We supply a large toy retail chain that reopens our price every autumn. It wants a remote-controlled toy humanoid robot for its main shelf, for children from six.

1. It stands 400 mm tall. On smooth indoor floors it travels forwards and back at 0.15 m/s or more, and it turns.
2. As it travels its legs stride and its arms swing. Each foot moves at least 40 mm fore and aft under the body. A child will hold an arm while it walks; nothing may break.
3. Head and arms can be posed by hand and stay put: head 25° each way, arms 50° out sideways, elbows 50°.
4. Its eyes light up and it plays sounds. It obeys our present handset (infrared, 38 kHz) and a hand waved before its chest.
5. It doesn't fall over on a 10° slope, whichever way it faces.
6. It survives 40 N on each ankle, fore or aft, both pushed together.
7. It runs at 6 V on AA cells from any shop and weighs at most 1.1 kg with them.
8. It fits a carton of 430 x 250 x 160 mm inside, arms down.
9. It meets EN 71-1 and EN IEC 62115. The cells are reached only with a tool, and the cover's fastener stays with the cover. A reversed cell or a blocked drive does no harm.
10. We need 100,000 a year at 11 euros ex works, without cells and handset. Bought parts must be common types that we can source twice.
11. The maker is a contract toy factory with presses, moulding machines, zinc casting, spraying, printing, sewing, thermoforming and board assembly. Local suppliers machine, wind springs, form wire, cut foam and make fasteners.

---

**What the legs really have to do**

The robot must look as if it walks, and cost 11 euros. True walking means balancing on one leg. With feet 90 mm apart, a 1.1 kg body sits 45 mm beside the standing foot: 1.1 × 9.81 × 0.045 = 0.49 N·m at the ankle. A toy micro servo gives about 0.15 N·m, and the legs would need six or more servos. The price rules that out.

One motor with a crank in the waist could swing the legs over free wheels, but it couldn't steer. I put one motor and one driven pair of wheels in each foot. Both together glide, opposed they turn once the legs reach their stops, and sped up in turn they push one foot ahead of the other. The legs carry no motors and follow through links. The cost is that the stride depends on grip, so this is a robot for smooth floors.

**Drive in a foot 137 mm long**

The carton is 160 mm deep inside. With room for packing I keep the foot to about 137 mm. A 130-size brushed motor for 6 V is cheap and sold by many makers. Its shaft must slow down about fifty times. Two stages would need about 7.2:1 each. With 10-tooth pinions of module 0.5 that is a 72-tooth gear of 18 mm pitch radius, on an axle only 14 mm above the floor. Three stages fit: 3.6 × 3.6 × 4 = 51.8:1, with a 40-tooth last gear.

At 7,500 rpm under load, 28 mm wheels give 7,500 / 51.8 × π × 0.028 / 60 = 0.21 m/s. That is gliding. If one foot stood while the other ran, the striding body would make only 0.21 / 2 = 0.105 m/s and miss the 0.15. So the controller slows the waiting foot to 0.10 m/s instead of stopping it, which gives (0.21 + 0.10) / 2 = 0.155 m/s but makes the legs swing about half as fast. The feet change over every 0.8 s. In that time the faster one gains (0.21 - 0.10) × 0.8 = 0.088 m on the other, so each moves 44 mm under the body. At a running torque of 0.0007 N·m and 75% efficiency the axle gets 0.027 N·m, or 1.9 N at the floor from each foot. Rolling a 0.9 kg robot at a tenth of its weight takes 0.9 N, so one foot can push alone. With the current limited to 0.85 A, stall gives 0.12 N·m, or 8.5 N at the tyres, more than they can grip.

The drive lies the same way round in both feet, so one set of tools makes both. That serves the price.

**Staying up on 10°**

I estimate the centre of mass at 180 mm up. On 10° it moves 180 × tan 10° = 32 mm, and the cells in the back already put it slightly to the rear. The driven wheels stand 32 mm behind the ankle, so the robot would rock back over them. A third axle at the heel could lift the driven wheels on an uneven floor. Instead a lip under the heel, 0.6 mm off the floor and 53 to 57 mm behind the ankle, catches it. The front rollers stand 46 mm ahead. A steel plate of 48 x 13 x 3 mm, about 15 g, lies forward in each foot; my mass budget argues against more.

**Links that turn a push into a stride**

Thigh, rear link, pelvis and shin form a four-bar, so the shin turns only about a fifth as far as the thigh. A lower link keeps the sole level. The thighs swing 16° each way, which moves each ankle about 48 mm.

With free hips both legs could drift the same way. Each thigh is therefore keyed to a lever in the pelvis, and a flat rocker between the levers makes the legs swing oppositely. A spring centres it. A pushrod from each lever turns the arm about 33° forward and 20° back.

Both ankles pushed together load the rocker. I size for 50 N to keep a quarter in hand. The hip sees 50 × (73 + 0.2 × 65) mm = 4.3 N·m. The rocker's balls sit 31.5 mm above the hip and take 137 N each. The necks, 4.2 x 3.8 mm, bend over 3.2 mm: 39 MPa with the legs together, and about 46 MPa at the ends of the swing, where the forks also push them up or down. The levers reach about 45 MPa just above the hip. Acetal yields above 60 MPa and runs well on steel, so rocker and levers are acetal. A 6 mm steel shaft, 88 mm long, crosses the pelvis into both levers.

**Joints for small hands**

Shoulder lift and elbow are drums clamped between shells by wave washers of 30 N and 20 N. With two rubbing faces and a cautious friction of 0.1, the shoulder holds 2 × 0.1 × 30 × 9.85 mm = 0.06 N·m. An arm of about 50 g, centred 80 mm out, needs 0.04. The elbow holds 0.028 N·m against about 0.015. An O-ring squeezed 15% holds the head.

A held arm must not stall the leg. Its crank drives the shoulder hub through two V ridges under a 15 N spring, which give way at about 0.12 N·m before friction. That asks about 2.4 N at the foot in mid-stride and up to 3.5 N with the arm fully forward. The motor can give it, but the tyres may slip first.

**Chest, face and cells**

Four AA cells in series give the motors' 6 V. They lie behind a hatch in the back whose waisted screw is kept by a nylon washer. Shoulders stand 0.65 mm proud beside each plus pad, so a reversed cell's flat end can't touch metal. A MOSFET blocks reversed supply. The controller reads each motor's current, and a resettable fuse per motor opens if the controller doesn't act.

Two infrared emitters flank a 38 kHz receiver behind the chest. A black mask keeps their light from reaching it inside the body. The face has 24 LEDs behind a smoked visor, and a 28 mm speaker sits in the back of the head.

**Shells for 100,000 a year**

At this volume steel moulds pay, and the shells of body, head and limbs are ABS with 1.6 mm walls. Limbs split lengthwise, so that bosses, journals and pin seats lie along the mould's draw; shells get 1.5° of draft and bosses 0.6°. Tapping screws of 2.6 mm close them, and each boss enters its tube by 1 mm to locate the halves.

Gears, idlers, pushrods and shoulder hubs are acetal. The lower link is glass-filled nylon, because its bent path puts the load more than 15 mm to one side. Visor and sensor windows are polycarbonate, and tyres are TPE. Shafts are drawn or cold-headed steel, and ballast is stamped.

Motors, washers, screws, pins, plugs, switch and speaker are common types.

**Wires through moving legs**

A pair of leads runs down each leg close to the pivots, with 10 mm of slack at each joint. An 8 mm hole in pelvis and thigh passes the motor's plug. Twelve cores pass through the hollow neck, with a plug at each end. The arms have no wires.

**Building and opening it**

Drives are closed first and laid in the outer foot shells. Links and leads go into the open legs, and the inner shells close them. The pelvis closes round rocker and shafts, and the right leg follows. The chest, with its boards, is screwed to the waist; finished arms are laid in its half bores and the back closes on them. Then the head closes round the neck, and cells and hatch go in last. The user opens only the hatch. For repair, the two hooks of the head are freed through windows under the chin.

**Check against the brief**

- Height: met, 400 mm standing straight.
- Speed: met by calculation when gliding, with 0.21 m/s against 0.15. Not shown when striding: 0.155 m/s leaves only 3% in hand on an assumed motor speed. That speed has to be measured on part-used cells; if it falls short, the waiting foot must run faster and the feet change over later. Turning is to be tested.
- Stride: the links allow about 48 mm and the timing uses 44 mm; on the floor it depends on grip and is to be tested. Held arm: to be tested; if the tyres slip before the clutch gives way, its spring must be weaker.
- Posing range: met, with head 30° against 25°, lift and elbow 60° against 50°. Holding: to be tested. The lift and elbow stops are solid and don't give way; their strength against a child's pull has to be worked out.
- Eyes, sound, handset and hand sensing: to be tested.
- Slope: to be tested. The lip's 0.6 mm clearance will catch on rugs.
- 40 N on the ankles: about 36 MPa in the levers and 37 MPa in the rocker at its worst. The keyed sockets in the ABS thighs and the ABS plate that carries the rocker's pivot aren't worked out; to be tested.
- AA cells: met. Mass: met by estimate. I budgeted 817 g with cells and the pieces add up to about 910 g, 11% over my own budget but below 1.1 kg.
- Carton: met, 400 mm high, about 220 mm wide and 137 mm deep with the legs together, in 430 x 250 x 160 mm.
- Standards: tool-only access and the captive screw are met; the rest is to be tested.
- Volume: suits the moulds. Making: met, with moulding, pressing, heading, winding and board assembly. Second sources for bought parts are still to be named. Price: not costed; the parts list must be priced against 11 euros before release. Two brushed motors, passive legs, shared drive tools and common bought parts serve it.
- Moves are timed, without encoders, so the robot will drift off a straight line; the buyer has to say how far it may.

design.py (build123d, millimetres) builds the pieces and their assembly, and ends with product, the parts list, where each made piece names the folder of its shop programs. Its other words: bodies: what moves as one, the first standing still; joins: how the copies of a body hold; joints: a tree, each at 0 in the pose drawn; stops: copies that meet at the end of a range; loops: pins that close a linkage; couples: gears, screws, belts and cables; followers: pushed along until they touch; rolls: how it runs on the floor; springs: their two ends; cables: drawn only; order: each copy with the way it comes from, and how far; show: about six seconds of the product at work; along: threaded on before the wire is fixed; yearly: how many are made in a year; spec: the ratings, loads, sizes and flows of such a product; drives: what moves each axis; tools: tool points with their payload. Part 1 of 4:

FILE: design.py
"""Toy humanoid robot, 400 mm: moulded shells, a geared motor in each foot, legs and arms swung through links."""

import cmath
import math
from functools import cache

from build123d import *


# The robot faces -y. Limbs are drawn for its left side (+x), standing straight; the right side is their mirror image.
# A side of 1 is the half towards +x (outer) or +y (rear), a side of -1 the inner or front half.

# Mouldings
WALL = 1.6
RIB = 1.1
DRAFT = 1.5  # shells and openings
PIN_DRAFT = 0.6  # bosses, wells and ribs
PLAY = 0.25  # running fits, on the diameter
TIGHT = 0.06  # press fits, on the diameter; half of it on steel in ABS
ROUND = 99  # a blend that takes all the room between two corners

# Tapping screws of 2.6 and their bosses
SCREW_D, PILOT_D, CLEAR_D, WELL_D = 2.6, 2.1, 2.9, 5.2
BOSS_D, TUBE_D, SPIGOT = 5.4, 7.6, 1  # each boss enters its tube, which locates the halves
LINK_PIN_D, SHORT_PIN, LONG_PIN, PIN_BOSS_D = 3, 10, 24, 6  # ISO 2338

# Axes, as (y, z)
HIP, KNEE, ANKLE = (-3, 186), (-4, 113), (0, 48)
LEG_X = 45
PELVIS_PIN, SHIN_PIN = (18, 184), (22, 115)  # ends of the rear link
THIGH_PIN, FOOT_PIN = (-12.5, 114.5), (32, 44)  # ends of the lower link, which keeps the sole level
SHOULDER_X, SHOULDER_Z = 74, 299
ELBOW_X, ELBOW_Z, ARM_SPLAY = 85, 246, 8
HIP_SWING = 16

STRIDE = 9


# ---------------------------------------------------------------- sculpted surfaces
def spans(corners, blends):
    """A run of corners as straights and rounded turns, each a list of places along the run."""
    lengths, blends = [(b - a).length for a, b in zip(corners, corners[1:])], [0, *blends, 0]
    out = []
    for k, length in enumerate(lengths):
        a, b = blends[k] / length, blends[k + 1] / length
        if a + b > 0.85:
            a = a if a < min(b, 0.5) else 1 - b if b < 0.5 else 0.5
            b = 1 - a
        if a:
            out[-1].append(k + a)
        if a + b < 0.999:
            out.append([k + a, k + 1 - b])
        if b:
            out.append([k + 1 - b, k + 1])
    return out


def sunk(net, inset, parting, ends):
    """The net moved inward by inset; its edges stay on the parting plane, its first and last rows flat."""
    def normals(i, j):
        along = [net[k + 1][j] - net[k][j] for k in (i - 1, i) if 0 <= k < len(net) - 1]
        across = [net[i][k + 1] - net[i][k] for k in (j - 1, j) if 0 <= k < len(net[0]) - 1]
        return [a.cross(b).normalized() for a in along for b in across]

    inward = -math.copysign(1, sum(n.dot(parting.z_dir) for j in range(len(net[0])) for n in normals(len(net) // 2, j)))
    out = [[None] * len(row) for row in net]
    for i, row in enumerate(net):
        for j, point in enumerate(row):
            faces = [n * inward for n in normals(i, j)]
            mean = sum(faces, Vector()).normalized()
            rules = [(n, inset, 1) for n in faces] + [(Vector(e), inset * mean.dot(Vector(e)), 0.1) for e in ((1, 0, 0), (0, 1, 0), (0, 0, 1))]
            on_seam, on_end = j in (0, len(row) - 1), i in (0, len(net) - 1)
            rules += [(parting.z_dir, 0, 100)] * on_seam + [(ends[i > 0], inset, 100)] * on_end
            a, b, c = (sum((n * (tuple(n)[k] * weight) for n, _, weight in rules), Vector()) for k in range(3))
            goal = sum((n * (far * weight) for n, far, weight in rules), Vector())
            move = Vector(goal.dot(b.cross(c)), goal.dot(c.cross(a)), goal.dot(a.cross(b))) / a.dot(b.cross(c))
            move -= parting.z_dir * (move.dot(parting.z_dir) * on_seam)
            square = ends[i > 0] - parting.z_dir * ends[i > 0].dot(parting.z_dir)
            out[i][j] = point + move + square * (on_end * (inset - move.dot(ends[i > 0])) / square.dot(ends[i > 0]))
    return out


def sculpt(rows, along, across, parting, inset=0):
    """Half a body, lofted over rows of corners that run from the parting plane round to it again.
    along and across say how far the blends reach at the inner rows and corners; the flat ends lean in by the draft."""
    net, ends, pull = [[Vector(p) for p in row] for row in rows], [], Vector(*map(round, parting.z_dir))
    for i, k in ((0, 1), (-1, -2)):
        square = pull.cross(net[i][-1] - net[i][0]).normalized()
        square *= math.copysign(1, square.dot(net[k][0] + net[k][-1] - net[i][0] - net[i][-1]))
        ends.append((square - pull * slope(DRAFT)).normalized())
        square -= parting.z_dir * square.dot(parting.z_dir)
        net[i] = [p - square * ((p - net[i][0]).dot(ends[-1]) / square.dot(ends[-1])) for p in net[i]]
    down = spans([row[0] for row in net], along)
    round_about = spans(net[len(net) // 2], across)
    if inset:
        net = sunk(net, inset, parting, ends)

    def at(s, t):
        i, j = min(int(s), len(net) - 2), min(int(t), len(net[0]) - 2)
        low, high = (row[j] + (row[j + 1] - row[j]) * (t - j) for row in net[i:i + 2])
        return low + (high - low) * (s - i)

    def curve(points):
        return Edge.make_bezier(*points) if len(points) > 2 else Edge.make_line(*points)

    last, right = len(net) - 1, len(net[0]) - 1
    faces = [Face.make_bezier_surface([[at(s, t) for t in b] for s in a]) for a in down for b in round_about]
    chords = [[at(s, 0), at(s, right)] for s in (0, last)]
    faces += [Face(Wire([curve(chord), *(curve([at(s, t) for t in b]) for b in round_about)])) for s, chord in zip((0, last), chords)]
    faces.append(Face(Wire([*map(curve, chords), *(curve([at(s, t) for s in a]) for a in down for t in (0, right))])))
    return Solid(Shell(faces))


def slope(angle):
    return math.tan(math.radians(angle))


def facing(axis, side, at=0):
    """The plane square to x or y at that place, looking to one side. Its own x is the other of the two, its y is up or down."""
    return Plane((at, 0, 0), (0, 1, 0), (side, 0, 0)) if axis == "x" else Plane((0, at, 0), (1, 0, 0), (0, side, 0))


def spot(axis, at, point):
    """The point (y, z) at x = at, or (x, z) at y = at."""
    return Vector(at, *point) if axis == "x" else Vector(point[0], at, point[1]) if axis == "y" else Vector(*point, at)


def turned(axis, point, *profile):
    """A body of revolution about a line along x, y or z through point. The profile lists (diameter, place) from end to end; a last diameter of 0 ends it in a dome."""
    def at(d, place):
        return spot(axis, place, point) + spot(axis, 0, (0.6, 0.8)) * (d / 2)

    corners = [at(0, profile[0][1]), *(at(*p) for p in profile if p[0]), at(0, profile[-1][1])]
    edges = [Edge.make_line(a, b) for a, b in zip(corners, corners[1:] + corners[:1])]
    if not profile[-1][0]:
        edges[-2] = Edge.make_tangent_arc(corners[-1], spot(axis, 0, (0.6, 0.8)), corners[-2])
    return Solid.revolve(Face(Wire(edges)), 360, Axis(spot(axis, 0, point), spot(axis, 1, (0, 0))))


def post(axis, point, d, tip, root, draft=PIN_DRAFT):
    """A boss or core pin: d across at its tip, growing towards its root."""
    return turned(axis, point, (d, tip), (d + 2 * abs(root - tip) * slope(draft), root))


def waisted(axis, point, d, middle, half):
    """A running hole, cored from both ends: d across in its middle."""
    wide = d + 2 * half * slope(0.8)
    return turned(axis, point, (wide, middle - half), (d, middle), (wide, middle + half))


def prism(axis, corners, tip, root, draft=DRAFT, radius=0, grow=0):
    """A drafted extrusion along x, y or z: the corners, moved out by grow, at its tip; it widens towards its root.
    A corner's third number is its own radius."""
    points = [complex(*c[:2]) for c in corners]
    turn = math.copysign(1, sum((a.conjugate() * b).imag for a, b in zip(points, points[1:] + points[:1])))

    def outline(at, out):
        ends, edges = [], []
        place = lambda p: spot(axis, at, (p.real, p.imag))
        for k, point in enumerate(points):
            u, v = (w / abs(w) for w in (point - points[k - 1], points[(k + 1) % len(points)] - point))
            half, normal = cmath.phase(v / u) / 2, -1j * turn * (u + v) / abs(u + v)
            corner, r = point + normal * out / math.cos(half), (corners[k][2:] or [radius])[0]
            if r:
                r = max(r + out * math.copysign(1, half * turn), 0.2)
                reach, crown = r * abs(math.tan(half)), corner + (v - u) / abs(v - u) * r * (1 / math.cos(half) - 1)
                edges.append(Edge.make_three_point_arc(place(corner - u * reach), place(crown), place(corner + v * reach)))
            ends.append((place(corner - u * reach), place(corner + v * reach)) if r else (place(corner),) * 2)
            edges.append(None)
        lines = iter(Edge.make_line(a[1], b[0]) for a, b in zip(ends, ends[1:] + ends[:1]))
        return Wire([edge or next(lines) for edge in edges])

    if not draft:
        return Solid.extrude(Face(outline(tip, grow)), spot(axis, root - tip, (0, 0)))
    return Solid.make_loft([outline(tip, grow), outline(root, grow + abs(root - tip) * slope(draft))], ruled=True)


def oblong(u0, u1, v0, v1):
    return [(u0, v0), (u1, v0), (u1, v1), (u0, v1)]


def both_ways(corners):
    """Half an outline and its mirror image about the first coordinate."""
    return [*corners, *((-c[0], *c[1:]) for c in reversed(corners) if c[0])]


def block(x0, x1, y0, y1, z0, z1):
    return Solid.make_box(abs(x1 - x0), abs(y1 - y0), abs(z1 - z0), Plane((min(x0, x1), min(y0, y1), min(z0, z1))))


def beyond(parting):
    """All that lies behind a parting plane."""
    return Solid.make_box(1200, 1200, 300, parting.offset(-300).shift_origin(parting.offset(-300).from_local_coords((-600, -600, 0))))


def sign(value):
    return math.copysign(1, value)


def ring(axis, point, d, bore, tip, root, draft=1):
    """A hollow boss, drafted inside and outside."""
    return post(axis, point, d, tip, root, draft) - turned(axis, point, (bore, tip), (bore - 2 * abs(root - tip) * slope(draft), root))


def seat(axis, point, d, pin, tip, depth, root):
    """A boss with a straight, chamfered seat for a pin; a thinner core runs on below it."""
    way = sign(root - tip)
    bore = [(pin + 0.6, tip), (pin, tip + way * 0.3), (pin, tip + way * depth), (pin - 0.5, tip + way * depth), (pin - 0.5 - 2 * (abs(root - tip) - depth) * slope(PIN_DRAFT), root)]
    return post(axis, point, d, tip, root) - turned(axis, point, *bore)


def pilot_boss(axis, point, tip, root):
    """A boss for a tapping screw, cored down to its root."""
    return post(axis, point, BOSS_D, tip, root) - turned(axis, point, (SCREW_D + 0.1, tip), (PILOT_D, tip + sign(root - tip) * 0.4), (PILOT_D - 2 * abs(root - tip) * slope(PIN_DRAFT), root))


def screw_bosses(axis, screws, side, head):
    """For screws (point, place where the halves meet) put in from the side head: that half's tubes, or the other half's bosses."""
    if side == head:
        return [post(axis, point, TUBE_D, meet, meet + side * 60) for point, meet in screws]
    return [pilot_boss(axis, point, meet + head * SPIGOT, meet + side * 60) for point, meet in screws]


def screw_wells(axis, screws, head):
    """Through each tube: the socket for the boss, the screw's hole and the well for its head."""
    steps = [(BOSS_D + 0.35, 0), (BOSS_D + 0.15, SPIGOT), (CLEAR_D, SPIGOT), (CLEAR_D, SPIGOT + WALL), (WELL_D, SPIGOT + WALL), (WELL_D + 120 * slope(PIN_DRAFT), SPIGOT + WALL + 60)]
    return [turned(axis, point, *((d, meet + head * at) for d, at in steps)) for point, meet in screws]


def screw_places(axis, screws, head, floor=SPIGOT + WALL):
    return [Plane(spot(axis, meet + head * floor, point), z_dir=spot(axis, head, (0, 0))).location for point, meet in screws]


def core_side(parting, body, openings=()):
    """All on the hollow side of a half shell's mid-wall, with the openings in its rim. Bosses and ribs end here."""
    return beyond(parting).fuse(body, *openings)


def within(room, features):
    return Compound([solid for feature in features for solid in (feature & room).solids()])


def band(path, width):
    """The outline of a strip along a path of points, with rounded bends."""
    points, left, right = [complex(*p) for p in path], [], []
    for k, point in enumerate(points):
        u, v = (w / abs(w) for w in (point - points[k - 1] if k else points[1] - point, points[k + 1] - point if k < len(points) - 1 else point - points[k - 1]))
        half = cmath.phase(v / u) / 2
        out = 1j * (u + v) / abs(u + v) * width / 2 / math.cos(half)
        for edge, s in ((left, 1), (right, -1)):
            edge.append(((point + s * out).real, (point + s * out).imag, (6 - s * sign(half) * width / 2) * (0 < k < len(points) - 1)))
    return left + right[::-1]


def polar(centre, radius, angle):
    return centre[0] + radius * math.cos(math.radians(angle)), centre[1] + radius * math.sin(math.radians(angle))


def hexagon(centre, flats):
    return [polar(centre, flats / math.sqrt(3), 60 * k) for k in range(6)]


# ---------------------------------------------------------------- bought parts
DC_MOTOR_D, DC_MOTOR_FLATS, DC_MOTOR_BODY, DC_MOTOR_CAP, DC_MOTOR_TABS = 20.1, 15.1, 25, 5, 3  # size 130
DC_MOTOR_SHAFT, DC_MOTOR_SHAFT_L, DC_MOTOR_BOSS, DC_MOTOR_BOSS_H, DC_MOTOR_TAB_X = 2, 9, 6.1, 1.6, 6.6
SPEAKER_D, SPEAKER_H, SPEAKER_FLOOR, SPEAKER_CUP = 28, 5, 22, 13.5
SWITCH_W, SWITCH_H, SWITCH_BODY, SWITCH_BUTTON, SWITCH_TRAVEL = 6, 5, 3.5, 3.5, 0.25
PH_PITCH, XH_PITCH, SOCKET_H, PLUG_H = 2, 2.5, 6, 8  # JST PH; the XH is larger by its pitch
SHOULDER_WASHER, ELBOW_WASHER = (21.6, 17.8, 0.3, 1.2), (15.6, 12.8, 0.2, 0.9)  # wave washers: (outside, inside, sheet, working height)
CAPTIVE_D, CAPTIVE_LONG, CAPTIVE_WAIST, INSERT_D, INSERT_LONG = 2.5, 8, 3.5, 3.5, 6  # the hatch's M2.5 screw and its brass insert
CAPTIVE_NECK, RETAINER = 1.8, (5, 2.1, 0.5)  # its thread winds through a nylon washer (outside, bore, thickness), which then keeps it in the hatch
UP, DOWN = (Align.CENTER, Align.CENTER, Align.MIN), (Align.CENTER, Align.CENTER, Align.MAX)


def make_motor():
    with BuildPart() as motor:
        for less, top, long in ((0, 0, DC_MOTOR_BODY - DC_MOTOR_CAP), (1, DC_MOTOR_CAP - DC_MOTOR_BODY, DC_MOTOR_CAP)):  # can and end cap
            with BuildSketch(Plane.XY.offset(top)):
                Circle((DC_MOTOR_D - less) / 2)
                Rectangle(DC_MOTOR_D + 1, DC_MOTOR_FLATS - less, mode=Mode.INTERSECT)
            extrude(amount=-long)
        fillet(motor.faces().sort_by(Axis.Z)[-1].edges(), 0.9)
        Cylinder(DC_MOTOR_BOSS / 2, DC_MOTOR_BOSS_H, align=UP)
        Cylinder(DC_MOTOR_SHAFT / 2 + 0.02, 2 * DC_MOTOR_BOSS_H + 2, mode=Mode.SUBTRACT)
        with Locations((0, 0, -DC_MOTOR_BODY)):
            Cylinder(DC_MOTOR_BOSS / 2, DC_MOTOR_TABS / 2, align=DOWN)
            with Locations((-DC_MOTOR_TAB_X, 0), (DC_MOTOR_TAB_X, 0)):
                Box(0.4, 2, DC_MOTOR_TABS, align=DOWN)
    return motor.part


def make_motor_shaft():
    with BuildPart() as shaft:
        with Locations((0, 0, DC_MOTOR_SHAFT_L)):
            Cylinder(DC_MOTOR_SHAFT / 2, DC_MOTOR_SHAFT_L + DC_MOTOR_BOSS_H + 0.9, align=DOWN)
        chamfer(shaft.edges().group_by(Axis.Z)[-1], 0.2)
    return shaft.part


def tapping_screw(long, flange=0):
    """Pan head with a cross recess."""
    head = [(flange, 0), (flange, 0.6), (4.9, 0.6)] if flange else [(4.9, 0)]
    with BuildPart() as screw:
        add(turned("z", (0, 0), (0.5, -long), (SCREW_D, 2.08 - long), (SCREW_D, 0), *head, (4.9, 1.25), (3.3, 2.16)))
        with Locations((0, 0, 2.2)):
            for turn in (0, 90):
                Box(2.6, 0.6, 2, rotation=(0, 0, turn), mode=Mode.SUBTRACT)
    return screw.part


def wave_washer(outside, inside, sheet, high):
    wave = (high - sheet) / 2
    rims = [Edge.make_spline([(*polar((0, 0), d / 2, a), wave + wave * math.cos(math.radians(3 * a))) for a in range(0, 360, 10)], periodic=True) for d in (inside, outside)]
    with BuildPart() as washer:
        extrude(Face.make_surface_from_curves(*rims), amount=sheet, dir=(0, 0, 1))
    return washer.part


def make_neck_ring():
    with BuildPart() as ring:
        Torus((NECK_RING_D + NECK_RING_CORD) / 2, NECK_RING_CORD / 2)
    return ring.part


def make_captive_screw():
    """Pan head with a cross recess; its waist runs free in the hatch and the retaining washer."""
    shank = [(CAPTIVE_NECK, -CAPTIVE_LONG), (CAPTIVE_D, 0.35 - CAPTIVE_LONG), (CAPTIVE_D, -CAPTIVE_WAIST), (CAPTIVE_NECK, -CAPTIVE_WAIST), (CAPTIVE_NECK, 0)]
    with BuildPart() as screw:
        add(turned("z", (0, 0), *shank, (5, 0), (5, 0.9), (2.9, 2.1)))
        with Locations((0, 0, 2.1)):
            for turn in (0, 90):
                Box(2.6, 0.6, 2, rotation=(0, 0, turn), mode=Mode.SUBTRACT)
    return screw.part


def make_retaining_washer():
    outside, inside, thick = RETAINER
    with BuildPart() as washer:
        Cylinder(outside / 2, thick, align=UP)
        Cylinder(inside / 2, thick, align=UP, mode=Mode.SUBTRACT)
    return washer.part


def make_hatch_insert():
    with BuildPart() as insert:
        Cylinder(INSERT_D / 2, INSERT_LONG, align=DOWN)
        Cylinder(CAPTIVE_D / 2, INSERT_LONG, align=DOWN, mode=Mode.SUBTRACT)
    return insert.part


def make_cell():
    with BuildPart() as cell:
        add(turned("z", (0, 0), (13.5, 0), (CELL_D, 0.5), (CELL_D, 48.6), (13.5, 49.1), (5.1, 49.1), (5.1, CELL_LONG)))
    return cell.part


def make_speaker():
    with BuildPart() as speaker:
        add(turned("z", (0, 0), (SPEAKER_CUP, -SPEAKER_H), (SPEAKER_CUP, -3.1), (SPEAKER_FLOOR + 0.8, -3.1), (SPEAKER_FLOOR + 1.4, -1.1), (SPEAKER_D, -1.1), (SPEAKER_D, 0)))
        add(turned("z", (0, 0), (10, -1.8), (SPEAKER_D - 4, -0.4), (SPEAKER_D - 4, 0)), mode=Mode.SUBTRACT)  # the cone
        with Locations((0, -9, -3.1)):
            Box(5, 3.6, 0.6, align=DOWN)  # terminals
    return speaker.part


def make_switch():
    with BuildPart() as switch:
        Box(SWITCH_W, SWITCH_W, SWITCH_BODY, align=UP)
        with GridLocations(7.4, 4.5, 2, 2):
            Box(1.6, 0.7, 0.3, align=UP)
        with Locations((0, 0, SWITCH_BODY)):
            Cylinder(SWITCH_BUTTON / 2 + 0.1, 2 * (0.8 + SWITCH_TRAVEL), mode=Mode.SUBTRACT)
    return switch.part


def make_switch_plunger():
    with BuildPart() as plunger:
        with Locations((0, 0, SWITCH_H)):
            Cylinder(SWITCH_BUTTON / 2, SWITCH_H - SWITCH_BODY + 0.8, align=DOWN)
    return plunger.part


def socket(ways, pitch=PH_PITCH):
    with BuildPart() as part:
        Box(PH_PITCH * ways + 1.9, 4.5, SOCKET_H, align=UP)
        with Locations((0, 0, 1.6)):
            Box(PH_PITCH * ways + 0.9, 3.5, SOCKET_H, align=UP, mode=Mode.SUBTRACT)
        with Locations((0, 2, 2.5)):
            Box(1.2, 1, SOCKET_H, align=UP, mode=Mode.SUBTRACT)  # keyway
    return scale(part.part, pitch / PH_PITCH, about=(0, 0, 0))


def plug(ways, pitch=PH_PITCH):
    with BuildPart() as part:
        with Locations((0, 0, 1.6)):
            Box(PH_PITCH * ways + 0.92, 3.52, PLUG_H - 1.6, align=UP)
        with Locations((0, 1.9, 3)):
            Box(1, 0.6, PLUG_H - 3, align=UP)  # key
        with Locations((0, 0, PLUG_H)):
            Box(PH_PITCH * ways + 1.8, 4.5, 1, align=DOWN)
    return scale(part.part, pitch / PH_PITCH, about=(0, 0, 0))


def dowel(d, long):
    with BuildPart() as pin:
        Cylinder(d / 2, long, align=UP)
        chamfer(pin.edges().filter_by(GeomType.CIRCLE), d / 10)
    return pin.part

# ---------------------------------------------------------------- outer bodies; with an inset, the room inside
HEAD_Z, EAR_Z = 365, 364
HEAD_PROFILE = {-1: [(0, 400), (13, 399.5), (27.5, 391), (36, 372), (37, 348), (29.5, 333), (14, 331), (0, 330.5)],
                1: [(0, 400), (14, 399.5), (27.5, 391.5), (36, 374), (35.5, 350), (27.5, 336), (14, 331), (0, 330.5)]}  # (depth, z)
HEAD_TAPER = [(9, 1, {-1: 1, 1: 1}), (22, 0.89, {-1: 0.93, 1: 0.85}), (31, 0.65, {-1: 0.66, 1: 0.58}), (34.7, 0.3, {-1: 0.3, 1: 0.3})]  # x, share of the height, shares of the depth
EAR_D, EAR_X = 30, 41


@cache
def skull(side, inset=0):
    taper = [(-x, a, b) for x, a, b in reversed(HEAD_TAPER)] + HEAD_TAPER
    rows = [[(x, side * y * deep[side], HEAD_Z + (z - HEAD_Z) * high) for y, z in HEAD_PROFILE[side]] for x, high, deep in taper]
    return sculpt(rows, [ROUND] * 6, [ROUND] * 6, facing("y", side), inset)


@cache
def head_body(side, inset=0):
    with BuildPart() as body:
        add(skull(side, inset))
        for s in (1, -1):
            ear = [(EAR_D + 1.5 - 2 * inset, s * 26), (EAR_D - 2 * inset, s * (36.5 - 0.6 * inset)), (EAR_D - 2 - 1.3 * inset, s * (37.8 - inset)), (0, s * (EAR_X - inset))]
            add(turned("x", (0, EAR_Z), *ear) - beyond(facing("y", side)))
    return body.part


# Torso: each row is the seam (x, z), then corners (x, depth, z) towards the middle
TORSO_SEAM = [(44, 211), (48, 216), (52, 262), (50, 269), (50.5, 279), (51.5, 292), (52, 306), (51.5, 320), (48, 326.5)]
TORSO_ROWS = {
    -1: [[(43, 24, 211), (30, 32, 211), (12, 34, 211)],
         [(46.5, 28, 216), (33, 38, 216), (13, 40, 216)],
         [(48.5, 31, 241), (33, 45, 234), (13, 47, 234)],
         [(46.5, 29, 247), (30.5, 43, 238), (12, 45, 238)],
         [(48, 24, 272), (31, 46, 266), (12, 48.5, 265)],
         [(50, 20, 290), (36, 45.5, 286), (14, 50, 285)],
         [(51, 20, 306), (42.5, 39.5, 305), (16, 46, 304)],
         [(50.5, 21, 321), (46, 31, 322), (17, 36.5, 322)],
         [(47, 19, 326.5), (43, 27.5, 326.5), (16, 31.5, 326.5)]],
    1: [[(43, 24, 211), (30, 32, 211), (17, 34.5, 211), (3, 35, 211)],
        [(46.5, 28, 216), (27, 37, 216), (18, 41, 218), (3, 42, 218)],
        [(49.5, 29, 256), (38, 36, 253), (30, 46, 251), (3, 49, 250)],
        [(47.5, 26, 265), (41.5, 33, 265), (34, 46.5, 265), (3, 50, 265)],
        [(48.5, 23, 278), (43.5, 33, 278), (36, 47, 278), (3, 51, 278)],
        [(50, 22, 292), (45.5, 33, 292), (38, 47.5, 292), (3, 52, 292)],
        [(50.5, 22, 306), (46, 34, 306), (39, 48, 308), (3, 53, 310)],
        [(49, 21, 319), (42, 32, 319), (34, 42, 319), (3, 45.5, 320)],
        [(45, 18, 326.5), (37, 26, 326.5), (28, 30, 326.5), (3, 31, 326.5)]]}
TORSO_BLENDS = [2.5, 1.5, 1.5, 1.5, ROUND, 3, 2.5]
WING = [(21, 324, 1), (30, 333, 0.85), (35.5, 333, 0.85), (42, 324, 1)]  # the collar's wings: (x, z, share of the depth)
EPAULETTE = [(44, 326, 23, 290), (55, 325.5, 22, 294), (62, 324.7, 17, 304), (65.5, 324, 9, 312)]  # (x, top, depth, bottom)
ARM_ROOM = 24  # radius kept free round the shoulder
HAUNCH = [(29.5, 204.5), (33, 204.7), (43, 211.8)]  # under the torso, over each hip: (x, z)
COLLAR_D, NECK_D, NECK_FLANGE_D, NECK_Z, NECK_FLANGE_Z = 35, 22, 26, 330.2, 333.6
NECK_RING_D, NECK_RING_CORD, NECK_RING_Z, NECK_BORE = 20, 1.5, 332.3, 22.55  # a greased O-ring, squeezed 15%, keeps the head where it is turned
RECESS = [(29, 295, 3), (34, 315, 2)]  # the sensor panel: (half width, z, radius)
RECESS_Y, RECESS_LEAN, RECESS_R = -44.2, 14, 150
LABEL, LABEL_FRONT = oblong(-6.3, 6.3, 305.7, 316.5), -46  # the pad for the gesture symbol
WINDOW_Z = 301
BELLY = [(0, 238.5), (29, 239, 1), (29.5, 265, 1), (14, 263, 60), (0, 262.5, 60)]  # the panel under the chest's step: (x, z, radius)
DIMPLE_D, BACK_DIMPLE, HEAD_DIMPLE = 2.4, (0, 233), (0, 378)
CHEST_BAR = [(310, 32.5, -45), (317.5, 33.5, -44.5), (320.5, 32, -39)]  # (z, half width, front)
HATCH_HALF, HATCH_Z0, HATCH_Z1, HATCH_SEAT, HATCH_SCREW = 32, 255.5, 315.5, 42.5, (0, 250)
HATCH = both_ways([(6, 244, 5.5), (6, HATCH_Z0, 0.8), (HATCH_HALF, HATCH_Z0, 1), (HATCH_HALF, HATCH_Z1, 1)])
BAY_HALF, BAY_FLOOR, CELL_PITCH, CELL_D, CELL_LONG = 28.2, 27.7, 14.5, 14.3, 50.3  # IEC LR6 cells
BAY_Z = (HATCH_Z0 + HATCH_Z1) / 2


def neck(inset):
    groove = [(NECK_D, NECK_RING_Z - 1.1), (NECK_RING_D, NECK_RING_Z - 0.95), (NECK_RING_D, NECK_RING_Z + 0.95), (NECK_D, NECK_RING_Z + 1.1)]
    outside = [(COLLAR_D + 1, 318), (COLLAR_D, NECK_Z - 0.3), (NECK_D, NECK_Z), *groove, (NECK_D, NECK_FLANGE_Z),
               (NECK_FLANGE_D, NECK_FLANGE_Z + 0.1), (NECK_FLANGE_D, NECK_FLANGE_Z + 1.7), (10, NECK_FLANGE_Z + 1.9)]
    inside = [(COLLAR_D + 1 - 2 * inset, 316), (COLLAR_D - 2 * inset, NECK_Z - 0.3 - inset), (NECK_RING_D - 2 * inset, NECK_Z - inset), (NECK_RING_D - 2 * inset, NECK_FLANGE_Z + 1.6 - inset), (10, NECK_FLANGE_Z + 1.9 - inset)]
    return turned("z", (0, 0), *(inside if inset else outside))


def chest_recess(inset):
    floor = Pos(0, RECESS_Y, WINDOW_Z) * Rot(-RECESS_LEAN, 0, 0) * turned("z", (0, RECESS_R), (2 * (RECESS_R - inset), -40), (2 * (RECESS_R - inset), 40))
    return prism("y", both_ways(RECESS), -30, -60, 5, grow=inset - 1.2) - floor


def chest_bar(inset):
    rows = [both_ways([(half + 0.5, -31, z), (half, front + 4, z), (12, front, z)]) for z, half, front in CHEST_BAR]
    return sculpt(rows, [2.5], [2, ROUND, ROUND, 2], facing("y", -1, -31), inset)


def cell_bay(inset):
    tall = 2 * CELL_PITCH + 0.1
    return [prism("y", HATCH, HATCH_SEAT - inset, 60, grow=0.15 + inset), prism("y", oblong(-BAY_HALF, BAY_HALF, BAY_Z - tall, BAY_Z + tall), BAY_FLOOR - inset, HATCH_SEAT + 1, 1, 0.6, inset)]


@cache
def trunk(side, inset=0):
    halves = [[(x, 0, z), *((u, side * v, w) for u, v, w in row)] for (x, z), row in zip(TORSO_SEAM, TORSO_ROWS[side])]
    blends = [7, 1.2, ROUND] if side < 0 else [7, 1, 1.2, 2]
    return sculpt([row + [(-x, y, z) for x, y, z in reversed(row)] for row in halves], TORSO_BLENDS, blends + blends[::-1], facing("y", side), inset)


@cache
def torso_body(side, inset=0):
    deep, parting = (17 if side < 0 else 35), facing("y", side)
    wing = sculpt([[(x, 0, 314), (x, side * deep * share, 315), (x, side * deep * share * 0.97, z - (z - 320) * 0.6), (x, side * deep * share * 0.55, z - 0.5), (x, 0, z)] for x, z, share in WING], [0.8, 0.8], [0, 0.8, 0.8], parting, inset)
    horn = sculpt([[(x, 0, low), (x, side * y * 0.7, low + 1), (x, side * y, (low + top) / 2), (x, side * y * 0.75, top - 1), (x, 0, top)] for x, top, y, low in EPAULETTE], [ROUND] * 2, [ROUND] * 3, parting, inset)
    horn -= post("y", (SHOULDER_X, SHOULDER_Z), 2 * (ARM_ROOM + inset), -side, side * 30, DRAFT)
    haunch = sculpt([[(x, 0, low), (x, side * 14, low + 0.5), (x, side * 19, 215), (x, 0, 218)] for x, low in HAUNCH], [1.5], [4, 0], parting, inset)
    with BuildPart() as body:
        add(trunk(side, inset))
        add([wing, horn, haunch, *(part.mirror(Plane.YZ) for part in (wing, horn, haunch))])
        add(neck(inset) - beyond(parting))
        if side < 0:
            add(chest_recess(inset), mode=Mode.SUBTRACT)
            add(chest_bar(inset))
            add(prism("y", LABEL, LABEL_FRONT + inset, -36, 3, 1, -inset))
        else:
            add(cell_bay(inset), mode=Mode.SUBTRACT)
    return body.part


# Pelvis: rows of (z, half width, front, rear)
PELVIS_HALF, PELVIS_FRONT, PELVIS_TOP = 28.5, -23, 210.7
PELVIS = [(168, 9, -8, 8), (170, PELVIS_HALF - 0.5, -22, 19), (184, PELVIS_HALF, PELVIS_FRONT, 28), (PELVIS_TOP, PELVIS_HALF, PELVIS_FRONT, 31.5)]
WAIST_HALF, WAIST_FRONT, WAIST_REAR, WAIST_FLANGE_Z = 22, -21.5, 23.5, 213.7  # the neck that the torso closes on


@cache
def pelvis_loft(inset=0):
    rows = [[(0, front, z), (x * 0.75, front + 0.55, z), (x - 0.5, front * 0.72, z), (x, 2, z), (x - 0.5, rear * 0.65, z), (x * 0.55, rear - 0.8, z), (0, rear, z)] for z, x, front, rear in PELVIS]
    return sculpt(rows, [ROUND, 6], [4, 3, ROUND, 5, ROUND], facing("x", 1), inset)


@cache
def pelvis_body(inset=0):
    waist = prism("x", oblong(WAIST_FRONT, WAIST_REAR, 203, WAIST_FLANGE_Z + 1.4), WAIST_HALF - inset, 0, 1, grow=-inset - 0.4)
    return pelvis_loft(inset) + waist


# Upper arm: rows of (z inside, x inside, z outside, x outside, depth)
UPPER_ARM = [(249, 70.5, 252.5, 94.5, 11.5), (268, 63, 270, 96.3, 17.5), (293, 53.8, 294, 95.5, 23.5), (309, 54.8, 309, 94, 22.5), (319.5, 62, 319.5, 86, 15), (320.6, 70, 320.6, 78, 5)]


@cache
def upper_arm_body(side, inset=0):
    def row(z0, x0, z1, x1, deep):
        return [(x0 + (x1 - x0) * u, side * deep * v, z0 + (z1 - z0) * u) for u, v in ((0, 0), (0.01, 0.42), (0.2, 1), (0.76, 1), (0.99, 0.45), (1, 0))]
    return sculpt([row(*r) for r in UPPER_ARM], [ROUND] * 4, [4, ROUND, ROUND, 2], facing("y", side), inset)


# Forearm and hand are drawn about the elbow's middle, with its axis along x: rows of (z at the front, z at the rear, half width, front, rear)
ELBOW = Pos(ELBOW_X, 0, ELBOW_Z) * Rot(0, -ARM_SPLAY, 0)
FOREARM = [(-11.5, -3.5, 12, -10, 12), (-18, -15, 17.5, -17, 19), (-40, -40, 20.5, -21.5, 26), (-57, -57, 16.5, -21, 22), (-64, -64, 10.5, -14.5, 15)]
BARREL_D, BARREL_HALF, KNUCKLE_HALF, RING_D = 27, 19, 6.8, 21


def ringed_boss(point, root, face, d_root, d_face, inset, side, domed=True):
    """A joint's boss along x, with a ring groove and a low dome on its face."""
    profile = [(d_root - 2 * inset, root), (d_face + 3 - 2 * inset, face - side * (2 + 0.5 * inset)), (d_face - 1.2 * inset, face - side * inset)]
    groove = [(RING_D, face), (RING_D - 0.4, face - side * 0.4), (RING_D - 4.6, face - side * 0.4), (RING_D - 5.4, face), (0, face + side * 0.8) if domed else (WELL_D - 1, face + side * 0.7)]
    return turned("x", point, *profile, *([] if inset else groove))


@cache
def forearm_body(side, inset=0):
    def row(z0, z1, x, front, rear):
        return [(side * x * u, front + (rear - front) * v, z0 + (z1 - z0) * v) for u, v in ((0, 0), (0.5, 0.05), (1, 0.3), (1, 0.7), (0.5, 0.95), (0, 1))]
    with BuildPart() as body:
        add(sculpt([row(*r) for r in FOREARM], [ROUND, ROUND, 1.5], [ROUND] * 4, facing("x", side), inset))
        add(ringed_boss((0, 0), side * (KNUCKLE_HALF + 0.2), side * BARREL_HALF, BARREL_D + 0.3, BARREL_D - 3.5, inset, side, side > 0))
    return body.part


# Thigh: rows of (z at the front, front, z at the rear, rear, outer x, inner x); its seam leans in towards the hip
THIGH = [(116, -32, 130, 20, 69, 21.5), (124, -34, 137, 24, 68, 21), (146, -32, 148, 25, 65.5, 18.5), (160, -28.5, 160, 26, 70, 15.5), (174, -24.5, 174, 26.5, 70, 16.5), (192, -18, 192, 21, 66.5, 20), (200, -11, 200, 12, 55, 24)]
THIGH_LEAN = 6
THIGH_FLAT = 29.3  # the face towards the pelvis
POCKET = [(118, -36, 6), (128, -38.5, 9), (150.5, -36.5, 11.5)]  # (z, front, half width)
DRUM_D, DRUM_HALF, KNEE_HALF = 33, 14, 27
CHEEK_D = 30


def thigh_seam(z):
    return LEG_X - (z - KNEE[1]) * slope(THIGH_LEAN)


def thigh_parting(side):
    return Plane((LEG_X, 0, KNEE[1]), (0, 1, 0), Vector(side, 0, side * slope(THIGH_LEAN)))


@cache
def thigh_loft(side, inset=0):
    def row(z0, front, z1, rear, outer, inner):
        shape = ((0, 0), (0.7, 0.03), (1, 0.24), (1, 0.72), (0.62, 0.98), (0, 1))
        heights = [z0 + (z1 - z0) * v for _, v in shape]
        return [(thigh_seam(z) + ((outer if side > 0 else inner) - thigh_seam(z)) * u, front + (rear - front) * v, z) for (u, v), z in zip(shape, heights)]
    return sculpt([row(*r) for r in THIGH], [1.5, ROUND, 4, ROUND, 2], [3, 3, ROUND, 7], thigh_parting(side), inset)


def thigh_pocket(side, inset):
    rows = [[(thigh_seam(z) + side * x, y, z) for x, y in ((0, front), (half - 1.5, front + 0.8), (half + 0.5, -25), (0, -22))] for z, front, half in POCKET]
    return sculpt(rows, [ROUND], [2.5, 0], thigh_parting(side), inset)


@cache
def thigh_body(side, inset=0):
    parting = thigh_parting(side)
    with BuildPart() as body:
        add(thigh_loft(side, inset))
        add(thigh_pocket(side, inset))
        add(post("x", KNEE, CHEEK_D + 0.8 + 2 * inset, LEG_X + side * (DRUM_HALF - inset), LEG_X + side * 35, DRAFT), mode=Mode.SUBTRACT)
        add(post("x", KNEE, DRUM_D - 0.8 - 2 * inset, LEG_X + side * (DRUM_HALF - inset), LEG_X - side * 3, DRAFT) - beyond(parting))
        if side < 0:  # the hollow that takes the pelvis
            add(turned("x", (0, 198), (54 + inset, THIGH_FLAT + inset), (76 + inset, 16 + inset), (78 + inset, 5)), mode=Mode.SUBTRACT)
    return body.part


# Shin: rows of (z, half width, front, rear)
SHIN = [(53.5, 20.5, -26, 27), (63, 24.5, -29.5, 33.5), (82, 30.5, -27.5, 30), (104, 20, -21.5, 16)]
SHIN_BROW = 12.5  # half width of its rounded front
CALF_SPINE, CALF_SPINE_HALF = oblong(15, 40, 60, 97), 6.5
KNEE_CUP = [(95, 14.5, 21), (105, 17.5, 28.2), (118.5, 17, 28)]  # behind the knee: (z, half width, rear)
ANKLE_HALF, ANKLE_ROOT, ANKLE_D = 33, 17, 32
TONGUE = [(40, -14, 14), (48, -20, 20), (59.5, -20, 20)]  # (z, front, rear)


@cache
def shin_loft(side, inset=0):
    rows = [[(LEG_X + side * u, v, z) for u, v in ((0, front), (SHIN_BROW, front + 1.2), (x, -11.5), (x, 12), (x * 0.45, rear - 1), (0, rear))] for z, x, front, rear in SHIN]
    return sculpt(rows, [4, 2], [ROUND, 1, 1, 8], facing("x", side, LEG_X), inset)


@cache
def shin_body(side, inset=0):
    parting, x = facing("x", side, LEG_X), lambda u: LEG_X + side * u
    cup = [[(x(0), 2, z), (x(half + 1.5), 3, z), (x(half + 1), rear - 9, z), (x(half - 2), rear - 0.5, z), (x(0), rear, z)] for z, half, rear in KNEE_CUP]
    tongue = [[(x(0), front, z), (x(ANKLE_ROOT - 0.3), front + 0.5, z), (x(ANKLE_ROOT - 0.3), rear - 0.5, z), (x(0), rear, z)] for z, front, rear in TONGUE]
    with BuildPart() as body:
        add(shin_loft(side, inset))
        add(post("x", ANKLE, ANKLE_D + 1 + 2 * inset, x(ANKLE_ROOT - 0.8 - inset), x(40), DRAFT), mode=Mode.SUBTRACT)
        add([sculpt(cup, [3], [0, 1, 1], parting, inset), sculpt(tongue, [3], [1, 1], parting, inset)])
        add(ringed_boss(KNEE, x(DRUM_HALF + 0.25), x(KNEE_HALF), CHEEK_D, 23.5, inset, side, side > 0))
    return body.part


# Foot: rows from the sole up, each of corners (half width, y, z) from toe to heel
DECK_Z = 50.5
FOOT = [[(0, -55, 2), (21, -54, 2), (25, -42, 2), (27.5, -22, 2), (28.5, 0, 2), (27.5, 38, 2), (19, 56, 2), (0, 58, 2)],
        [(0, -72, 12.5), (21, -69.5, 12), (27, -52, 8), (32, -26, 6), (33.7, 0, 6), (33, 41, 7), (22.5, 61, 9), (0, 63.5, 9)],
        [(0, -74.5, 16.5), (21, -71.5, 16.5), (26.5, -53, 16.5), (31.5, -26, 16.5), (33.2, 0, 17), (32.5, 38, 19), (21.5, 55.5, 28), (0, 57.5, 29)],
        [(0, -72.3, 17.5), (19.5, -69.3, 17.5), (24.7, -52, 17.5), (29.5, -26, 17.5), (30.8, 0, 18), (29.5, 37, 20), (19, 52, 29), (0, 54, 30)],
        [(0, -70, 26.5), (18, -67, 25), (23, -50, 29.5), (27, -26, 37), (28, 0, 40), (26, 33, 41), (17, 48, 39), (0, 50, 39)],
        [(0, -26.5, DECK_Z), (14, -26, DECK_Z), (20, -24, DECK_Z), (22.3, -13, DECK_Z), (22.5, 4, DECK_Z), (21.5, 28, DECK_Z), (14, 39.5, DECK_Z), (0, 41, DECK_Z)]]


@cache
def foot_loft(side, inset=0):
    rows = [[(LEG_X + side * u, y, z) for u, y, z in row] for row in FOOT]
    return sculpt(rows, [1.5, 0.8, 0, 1.5], [ROUND] * 6, facing("x", side, LEG_X), inset)


@cache
def foot_body(side, inset=0):
    with BuildPart() as body:
        add(foot_loft(side, inset))
        add(ringed_boss(ANKLE, LEG_X + side * ANKLE_ROOT, LEG_X + side * ANKLE_HALF, ANKLE_D, 23.5, inset, side))
    return body.part


# ---------------------------------------------------------------- foot
# The drive inside the foot is drawn about the foot's middle plane
MODULE, PINION_TEETH, SPUR_TEETH, AXLE_TEETH, SHIFT, BACKLASH = 0.5, 10, 36, 40, 0.35, 0.1
WHEEL_D, WHEEL_RIM_D, WHEEL_X, WHEEL_WIDE, AXLE_D, GEAR_PIN_D, GEAR_PIN_LONG = 28, 24, 15.5, 6.5, 3, 1.5, 12
WHEEL_SEAT_D, WHEEL_FLOOR, AXLE_COLLAR_D, AXLE_COLLAR_T = 2.5, 1, 4.8, 1.2  # the gear passes over a wheel's seat and stops on the collar; each wheel stops on its floor
AXLE, GEAR_RISE = (32, WHEEL_D / 2), 5
GEAR_STEP = MODULE * (PINION_TEETH + SPUR_TEETH) / 2
SECOND_GEAR = (AXLE[0] - GEAR_STEP, AXLE[1] + GEAR_RISE)
FIRST_GEAR = (SECOND_GEAR[0] - GEAR_STEP, SECOND_GEAR[1])
MOTOR = (FIRST_GEAR[0] - GEAR_STEP, FIRST_GEAR[1])
MOTOR_X, CASE_FLOOR, CASE_TOP, CASE_HALF = 2, 3.5, 13, 14.5
SPUR_WIDE, PINION_WIDE, AXLE_GEAR_WIDE, FIRST_X, SECOND_X = 2.2, 3.5, 3, 4, 6.8
GEAR_PIN_X = 1.6  # the pins are trapped between blind holes
CASE = [(-22, 7.8, 4), (20.8, 7.8, 2), (26.9, 1.7, 11.5), (44.3, 1.7, 12), (44.3, 36.5, 6), (20, 36.5, 8), (-22, 30, 5)]
CASE_SCREWS, CASE_PEGS, PEG_D = [(-14.5, 22.5), (37.5, 30.3)], [(-18, 13.5), (25, 32)], 3
IDLER_D, IDLER_WIDE, IDLER_AXLE_D, IDLER_AXLE_LONG = 14, 12.7, 2, 40
IDLER = (-46, IDLER_D / 2)
BALLAST_Y, BALLAST_Z, BALLAST = -30.5, 5.2, (48, 13, 3)
FOOT_SCREWS = [((-59, 15.5), LEG_X + 6), ((53, 14), LEG_X + 6)]
JOURNAL_D, JOURNAL_X = 10, 13  # the ankle's pivot
LINK_HALF = 2  # half the lower link's thickness
TOE_BAND = [(-58, 18.7), (-22, 18.7), (-44.5, 31), (-46.5, 44), (-66, 36), (-63, 25)]
HEEL_TAIL = [(2, 19.5), (28.8, 21.7), (28.8, 24.2), (2, 21.9)]  # a rib that carries the heel guard's edge on along the foot
HEEL_SKID = [[(0, 53, 0.6), (14, 53.3, 0.6), (8, 56.2, 0.6), (0, 57.5, 0.6)],
             [(0, 49.5, 3), (17.5, 50, 3), (12, 56, 3), (0, 58.2, 3)]]  # a lip under the heel catches the robot when it rocks back on its wheels: rows of (half width, y, z)
HEEL_CATCH, KNEE_CATCH = (44.6, 38, 42.5, 1), (-19.9, 76.5, 82, -1)  # where the guards snap in: (y of the ledge, lower z, upper z, way out)
CATCH_HALF, CATCH_T, BARB = 2.1, 1, 0.75
HEEL_HOOK_X, HEEL_HOOK_Y, HEEL_HOOK_Z = (4.4, 14.4), 38.5, 45.4  # two broad hooks under the deck take a pull on the guard's rim


def catch(y, z0, z1, out):
    """Two barbed legs that spring towards each other as they pass the ledge."""
    inside = CATCH_HALF - CATCH_T
    leg = [(inside - 0.2, y + out * 12), (CATCH_HALF, y + out * 12), (CATCH_HALF, y), (CATCH_HALF + BARB, y), (CATCH_HALF + BARB - 0.01, y - out * 0.3), (CATCH_HALF - 0.15, y - out * 2), (inside, y - out * 2)]
    return [prism("z", [(s * u, v) for u, v in leg], z0, z1, 0) & prism("y", oblong(-4, 4, z0 + 0.2, z1 - 0.2), y - out * 2, y + out * 12, PIN_DRAFT) for s in (1, -1)]


def catch_slot(side, y, z0, z1, out):
    return prism("x", oblong(y + out * 0.4, y + out * 10, z0, z1), LEG_X + side * (CATCH_HALF + BARB + 0.1), LEG_X - side, 1)


def catch_ledge(side, y, z0, z1, out):
    """An angle: the ledge itself, and a rib that ties it to the wall."""
    face, back, wall = (y + out * u for u in (0.15, 0.15 + WALL, 10))
    angle = [(face, z0), (back, z0), (back, z1 + 0.6), (wall, z1 + 0.6), (wall, z1 + 0.6 + RIB), (face, z1 + 0.6 + RIB)]
    return prism("x", angle, LEG_X + side * (CATCH_HALF + 0.03), LEG_X + side * 30, PIN_DRAFT)

def heel_hook(s):
    x0, x1 = (s * x for x in HEEL_HOOK_X)
    y, z = HEEL_HOOK_Y, HEEL_HOOK_Z
    barb = [(y, z + 0.5), (y, z - BARB), (y - 0.4, z - BARB), (y - 2.2, z + 0.5)]
    return [prism("y", oblong(x0, x1, z, z + WALL), y - 2.2, 60, PIN_DRAFT), prism("x", barb, x0 + s * 0.15, x1 - s * 0.15, 0)]


def heel_slot(side):
    return prism("x", oblong(HEEL_HOOK_Y - 1, 50, HEEL_HOOK_Z - 0.1, HEEL_HOOK_Z + WALL + BARB), LEG_X + side * (HEEL_HOOK_X[1] + 0.25), LEG_X - side, PIN_DRAFT)


def heel_sill(side):
    return prism("x", oblong(HEEL_HOOK_Y + 0.2, 50, HEEL_HOOK_Z - WALL, HEEL_HOOK_Z), LEG_X, LEG_X + side * 30, PIN_DRAFT) - heel_slot(side)


def foot_openings(side):
    def notch(y0, y1, z0, z1, half):
        return prism("x", oblong(y0, y1, z0, z1), LEG_X + side * half, LEG_X - side, 1)
    return [notch(-21.5, 21.5, 44, 67, ANKLE_ROOT), notch(AXLE[0] - 11.5, AXLE[0] + 11.5, -2, 6, WHEEL_X + WHEEL_WIDE + 0.8),
            notch(IDLER[0] - 7.5, IDLER[0] + 7.5, -2, 8, IDLER_WIDE + 0.3), catch_slot(side, *HEEL_CATCH), heel_slot(side)]


@cache
def foot_core(side):
    return core_side(facing("x", side, LEG_X), foot_body(side, WALL / 2), foot_openings(side))


@cache
def foot_shell(side):
    x, far = lambda u: LEG_X + side * u, LEG_X + side * 40
    plate = oblong(BALLAST_Y - BALLAST[1] / 2, BALLAST_Y + BALLAST[1] / 2, BALLAST_Z, BALLAST_Z + BALLAST[2])
    pedestal = [(IDLER[0] - 2.3, -2), (IDLER[0] + 2.3, -2), (IDLER[0] + 2.3, IDLER[1] + 2.3, 2), (IDLER[0] - 2.3, IDLER[1] + 2.3, 2)]
    with BuildPart() as shell:
        add(foot_body(side))
        for outline, high in ((TOE_BAND, 1.2), (HEEL_TAIL, 1.8)):
            add(foot_loft(side, -high) & prism("x", outline, far, x(-1), 0.8, grow=-0.3))
        add(sculpt([[(x(u), y, z) for u, y, z in row] for row in HEEL_SKID], [], [1, ROUND], facing("x", side, LEG_X)))
        add([foot_body(side, WALL), *foot_openings(side)], mode=Mode.SUBTRACT)
        add(within(foot_core(side), [
            *screw_bosses("x", FOOT_SCREWS, side, -1),
            turned("x", ANKLE, (JOURNAL_D - 0.8, x(JOURNAL_X)), (JOURNAL_D, x(JOURNAL_X + 0.4)), (JOURNAL_D + 0.1, x(ANKLE_ROOT)), (JOURNAL_D + 0.9, far)) - post("x", ANKLE, 6.8, far, x(0)),
            seat("x", FOOT_PIN, PIN_BOSS_D, LINK_PIN_D + 0.05, x(LINK_HALF + 0.2), 3, far),
            *(seat("x", peg, BOSS_D, PEG_D + 0.1, x(CASE_HALF + 0.05), 3.2, far) for peg in CASE_PEGS),
            ring("x", MOTOR, DC_MOTOR_BOSS + 4, DC_MOTOR_BOSS + 1.2, x(DC_MOTOR_BODY - MOTOR_X + 0.1), far),  # bears on the end cap, clear of the rear bearing and the shaft
            prism("x", pedestal, x(IDLER_WIDE + 0.3), far, PIN_DRAFT) - turned("x", IDLER, (IDLER_AXLE_D + 0.5, x(0)), (IDLER_AXLE_D + 0.02, x(IDLER_AXLE_LONG / 2 + 0.2))),
            prism("x", [(y, z if z > BALLAST_Z else 0) for y, z in plate], x(17), far, PIN_DRAFT, grow=RIB + 0.25)
            - prism("x", plate, x(BALLAST[0] / 2 + 0.1), x(16), PIN_DRAFT, grow=0.05) - prism("x", plate, far, x(16), PIN_DRAFT, grow=-0.7),
            catch_ledge(side, *HEEL_CATCH), heel_sill(side)]))
        if side < 0:
            add(screw_wells("x", FOOT_SCREWS, side), mode=Mode.SUBTRACT)
    return shell.part


HEEL_RIDGE = [(28, 0, 40), (26.5, 34, 41), (18.7, 51.4, 41), (0, 53.4, 41)]
HEEL_TOP = [(23, 0, 70), (21, 25, 70), (15, 34, 70), (0, 35.5, 70)]
HEEL_FRONT = [(29, 10), (29, 24), (38, 40), (32, 56), (33, 64.5), (41, 68.5), (41, 80), (-5, 80), (-5, 10)]
HEEL_UNDER = [(-5, 18.3), (2, 18.6), (34, 22.3), (52, 30.7), (65, 33), (65, 5), (-5, 5)]
GUARD_GAP = 0.25


def heel_loft(inset):
    rows = [[(u * 1.01, y * 1.01, 14) for u, y, _ in FOOT[3][4:]], FOOT[3][4:], HEEL_RIDGE, HEEL_TOP]
    return sculpt([both_ways(row) for row in rows], [0, 1.5], [18, ROUND, 0, ROUND, 18], facing("y", 1), inset)


def heel_edges():
    return [prism("x", outline, -45, 45, 0) for outline in (HEEL_FRONT, HEEL_UNDER)]


def make_heel_guard():
    rest = prism("y", oblong(16, 16 + RIB, 34, 49), 34, 60, PIN_DRAFT) - Pos(-LEG_X, 0, 0) * foot_loft(1, -GUARD_GAP)
    with BuildPart() as guard:
        add(heel_loft(-GUARD_GAP - WALL))
        add([heel_loft(-GUARD_GAP), *heel_edges()], mode=Mode.SUBTRACT)
        add(block(-0.15, 0.15, 20, 70, 20, 80) - heel_loft(0.3 - GUARD_GAP - WALL), mode=Mode.SUBTRACT)  # a groove
        add(within(heel_loft(-GUARD_GAP - WALL / 2), [*catch(*HEEL_CATCH), *heel_hook(1), *heel_hook(-1), rest, rest.mirror(Plane.YZ)]))
    return guard.part


def involute(teeth, shift):
    """A spur gear's outline, 20 degrees, with a tooth on +x."""
    pitch = MODULE * teeth / 2
    base, tip, root = pitch * math.cos(math.radians(20)), pitch + MODULE * (shift + (0.9 if shift > 0 else 1)), pitch + MODULE * (shift - 1.25)
    roll = lambda r: math.sqrt(max(r * r / base / base - 1, 0)) - math.acos(min(base / r, 1))
    half = lambda r: (MODULE * (math.pi / 2 + 2 * shift * slope(20)) - BACKLASH / 2) / 2 / pitch + roll(pitch) - roll(r)
    low, edges = max(base, root), []
    for k in range(teeth):
        at = lambda r, s, turn=0: Vector(*polar((0, 0), r, math.degrees(s * half(r)) + 360 * (k + turn) / teeth))
        edges += [Edge.make_three_point_arc(at(low, s), at((low + tip) / 2, s), at(tip, s)) for s in (-1, 1)]
        edges += [Edge.make_line(at(root, s), at(low, s)) for s in (-1, 1) if low > root]
        edges += [Edge.make_line(at(tip, -1), at(tip, 1)), Edge.make_line(at(root, 1), at(root, -1, 1))]
    return Face(Wire(edges))


def bore(d, z0, z1):
    return turned("z", (0, 0), (d + 0.4, z0), (d, z0 + 0.2), (d, z1 - 0.2), (d + 0.4, z1))


def make_pinion():
    with BuildPart() as gear:
        extrude(involute(PINION_TEETH, SHIFT), PINION_WIDE + 1, dir=(0, 0, 1))
        add(bore(DC_MOTOR_SHAFT - 0.04, 0, PINION_WIDE + 1), mode=Mode.SUBTRACT)
    return gear.part


def make_compound_gear():
    with BuildPart() as gear:
        extrude(involute(SPUR_TEETH, -SHIFT), SPUR_WIDE, dir=(0, 0, 1))
        extrude(involute(PINION_TEETH, SHIFT), SPUR_WIDE + PINION_WIDE, dir=(0, 0, 1))
        add(bore(GEAR_PIN_D + 0.1, 0, SPUR_WIDE + PINION_WIDE), mode=Mode.SUBTRACT)
    return gear.part


AXLE_GEAR_X, AXLE_HUB = CASE_TOP - 0.4 - AXLE_GEAR_WIDE, 4.2
AXLE_COLLAR_X = AXLE_GEAR_X - AXLE_HUB - AXLE_COLLAR_T


def make_axle_gear():
    with BuildPart() as gear:
        extrude(involute(AXLE_TEETH, -SHIFT), AXLE_GEAR_WIDE, dir=(0, 0, 1))
        add(post("z", (0, 0), 5.2, -AXLE_HUB, 0.5))
        add(post("z", (0, 0), 5.2, AXLE_GEAR_WIDE + 0.25, 0.5))
        add(bore(AXLE_D - TIGHT, -AXLE_HUB, AXLE_GEAR_WIDE + 0.25), mode=Mode.SUBTRACT)
    return gear.part


def motor_outline(at, grow):
    return post("x", MOTOR, DC_MOTOR_D + 2 * grow, *at) & prism("x", oblong(MOTOR[0] - 15, MOTOR[0] + 15, MOTOR[1] - DC_MOTOR_FLATS / 2, MOTOR[1] + DC_MOTOR_FLATS / 2), *at, PIN_DRAFT, grow=grow)


def case_peg(point, side, root):
    return turned("x", point, (4.1, root), (3.6, side * CASE_HALF), (PEG_D, side * CASE_HALF), (PEG_D, side * (CASE_HALF + 2.7)), (PEG_D - 0.6, side * (CASE_HALF + 3)))


def axle_tunnel(grow=0):
    """The axle bears at the tunnel's far end."""
    return turned("x", AXLE, (AXLE_D + 0.2 + grow, -CASE_HALF - 1), (AXLE_D + 0.2 + grow, 2.8 - CASE_HALF), (AXLE_D + 0.7 + grow, CASE_FLOOR + 2))


def make_gear_case():
    with BuildPart() as case:
        add(prism("x", CASE, CASE_TOP, MOTOR_X, PIN_DRAFT, grow=-0.12))
        add(prism("x", CASE, CASE_FLOOR, CASE_TOP + 1, PIN_DRAFT, grow=-1.4), mode=Mode.SUBTRACT)
        add(motor_outline((MOTOR_X - 12, MOTOR_X), 1.3) - motor_outline((MOTOR_X, MOTOR_X - 13), 0.05))
        add(post("x", AXLE, 5.6, -CASE_HALF, MOTOR_X, 1))
        add([case_peg(peg, -1, MOTOR_X) for peg in CASE_PEGS])
        add([pilot_boss("x", point, CASE_TOP, CASE_FLOOR) for point in CASE_SCREWS])
        add([post("x", gear, 3.5, x - 0.15, CASE_FLOOR) for gear, x in ((FIRST_GEAR, FIRST_X), (SECOND_GEAR, SECOND_X))] + [post("x", AXLE, 5.8, AXLE_COLLAR_X - 0.15, CASE_FLOOR)])
        add([post("x", gear, 2.7, GEAR_PIN_X - 0.9, MOTOR_X) for gear in (FIRST_GEAR, SECOND_GEAR)])
        add(axle_tunnel(), mode=Mode.SUBTRACT)
        holes = [(MOTOR, DC_MOTOR_BOSS + 0.1, MOTOR_X - 0.5), *((gear, GEAR_PIN_D - 0.02, GEAR_PIN_X) for gear in (FIRST_GEAR, SECOND_GEAR))]
        add([turned("x", point, (d, start), (d, CASE_TOP)) for point, d, start in holes], mode=Mode.SUBTRACT)
    return case.part


def make_gear_cover():
    with BuildPart() as cover:
        add(prism("x", CASE, CASE_HALF, CASE_TOP, grow=-0.12))
        add([turned("x", peg, (PEG_D, CASE_HALF), (PEG_D, CASE_HALF + 2.7), (PEG_D - 0.6, CASE_HALF + 3)) for peg in CASE_PEGS])
        add([post("x", gear, 3.5, x + SPUR_WIDE + PINION_WIDE + 0.15, CASE_TOP) for gear, x in ((FIRST_GEAR, FIRST_X), (SECOND_GEAR, SECOND_X))])
        holes = [(AXLE, AXLE_D + 0.2, 20), *((point, CLEAR_D, 20) for point in CASE_SCREWS), *((gear, GEAR_PIN_D + 0.05, GEAR_PIN_X + GEAR_PIN_LONG + 0.1) for gear in (FIRST_GEAR, SECOND_GEAR))]
        add([turned("x", point, (d, 0), (d, end)) for point, d, end in holes], mode=Mode.SUBTRACT)
    return cover.part


def roller(d, wide, hub_d, hole):
    """A rim and a hub on a web, cored from both sides."""
    with BuildPart() as part:
        add(turned("z", (0, 0), (d - 0.8, -wide / 2), (d - 0.12, 0.35 - wide / 2), (d, 0), (d - 0.12, wide / 2 - 0.35), (d - 0.8, wide / 2)))
        for s in (1, -1):
            add(post("z", (0, 0), d - 3.2, s * WALL / 2, s * wide) - post("z", (0, 0), hub_d, s * wide, 0), mode=Mode.SUBTRACT)
        add(hole, mode=Mode.SUBTRACT)
    return part.part


def make_wheel():
    """Its blind bore opens to -z."""
    d, half = WHEEL_SEAT_D - TIGHT / 2, WHEEL_WIDE / 2
    return roller(WHEEL_RIM_D, WHEEL_WIDE, 6, turned("z", (0, 0), (d + 0.8, -half), (d, 0.5 - half), (d, half - WHEEL_FLOOR)))


def make_idler():
    return roller(IDLER_D, IDLER_WIDE, 4.6, bore(IDLER_AXLE_D + PLAY, -IDLER_WIDE / 2, IDLER_WIDE / 2))


def make_tyre():
    with BuildPart() as tyre:
        Cylinder(WHEEL_D / 2, WHEEL_WIDE - 0.7)
        fillet(tyre.edges().filter_by(GeomType.CIRCLE), 0.8)
        Cylinder(0.97 * WHEEL_RIM_D / 2, WHEEL_WIDE, mode=Mode.SUBTRACT)  # stretched over the wheel
    return tyre.part


def rod(d, long):
    """A plain steel rod about its middle, with chamfered ends."""
    with BuildPart() as part:
        Cylinder(d / 2, long)
        chamfer(part.edges().filter_by(GeomType.CIRCLE), d / 10)
    return part.part


def headed(profile):
    """A cold-headed steel piece along z, from its (diameter, place) list."""
    with BuildPart() as part:
        add(turned("z", (0, 0), *profile))
    return part.part


def collar(d, shaft, start, thick):
    return [(shaft, start), (d - 0.4, start), (d, start + 0.2), (d, start + thick - 0.2), (d - 0.4, start + thick), (shaft, start + thick)]
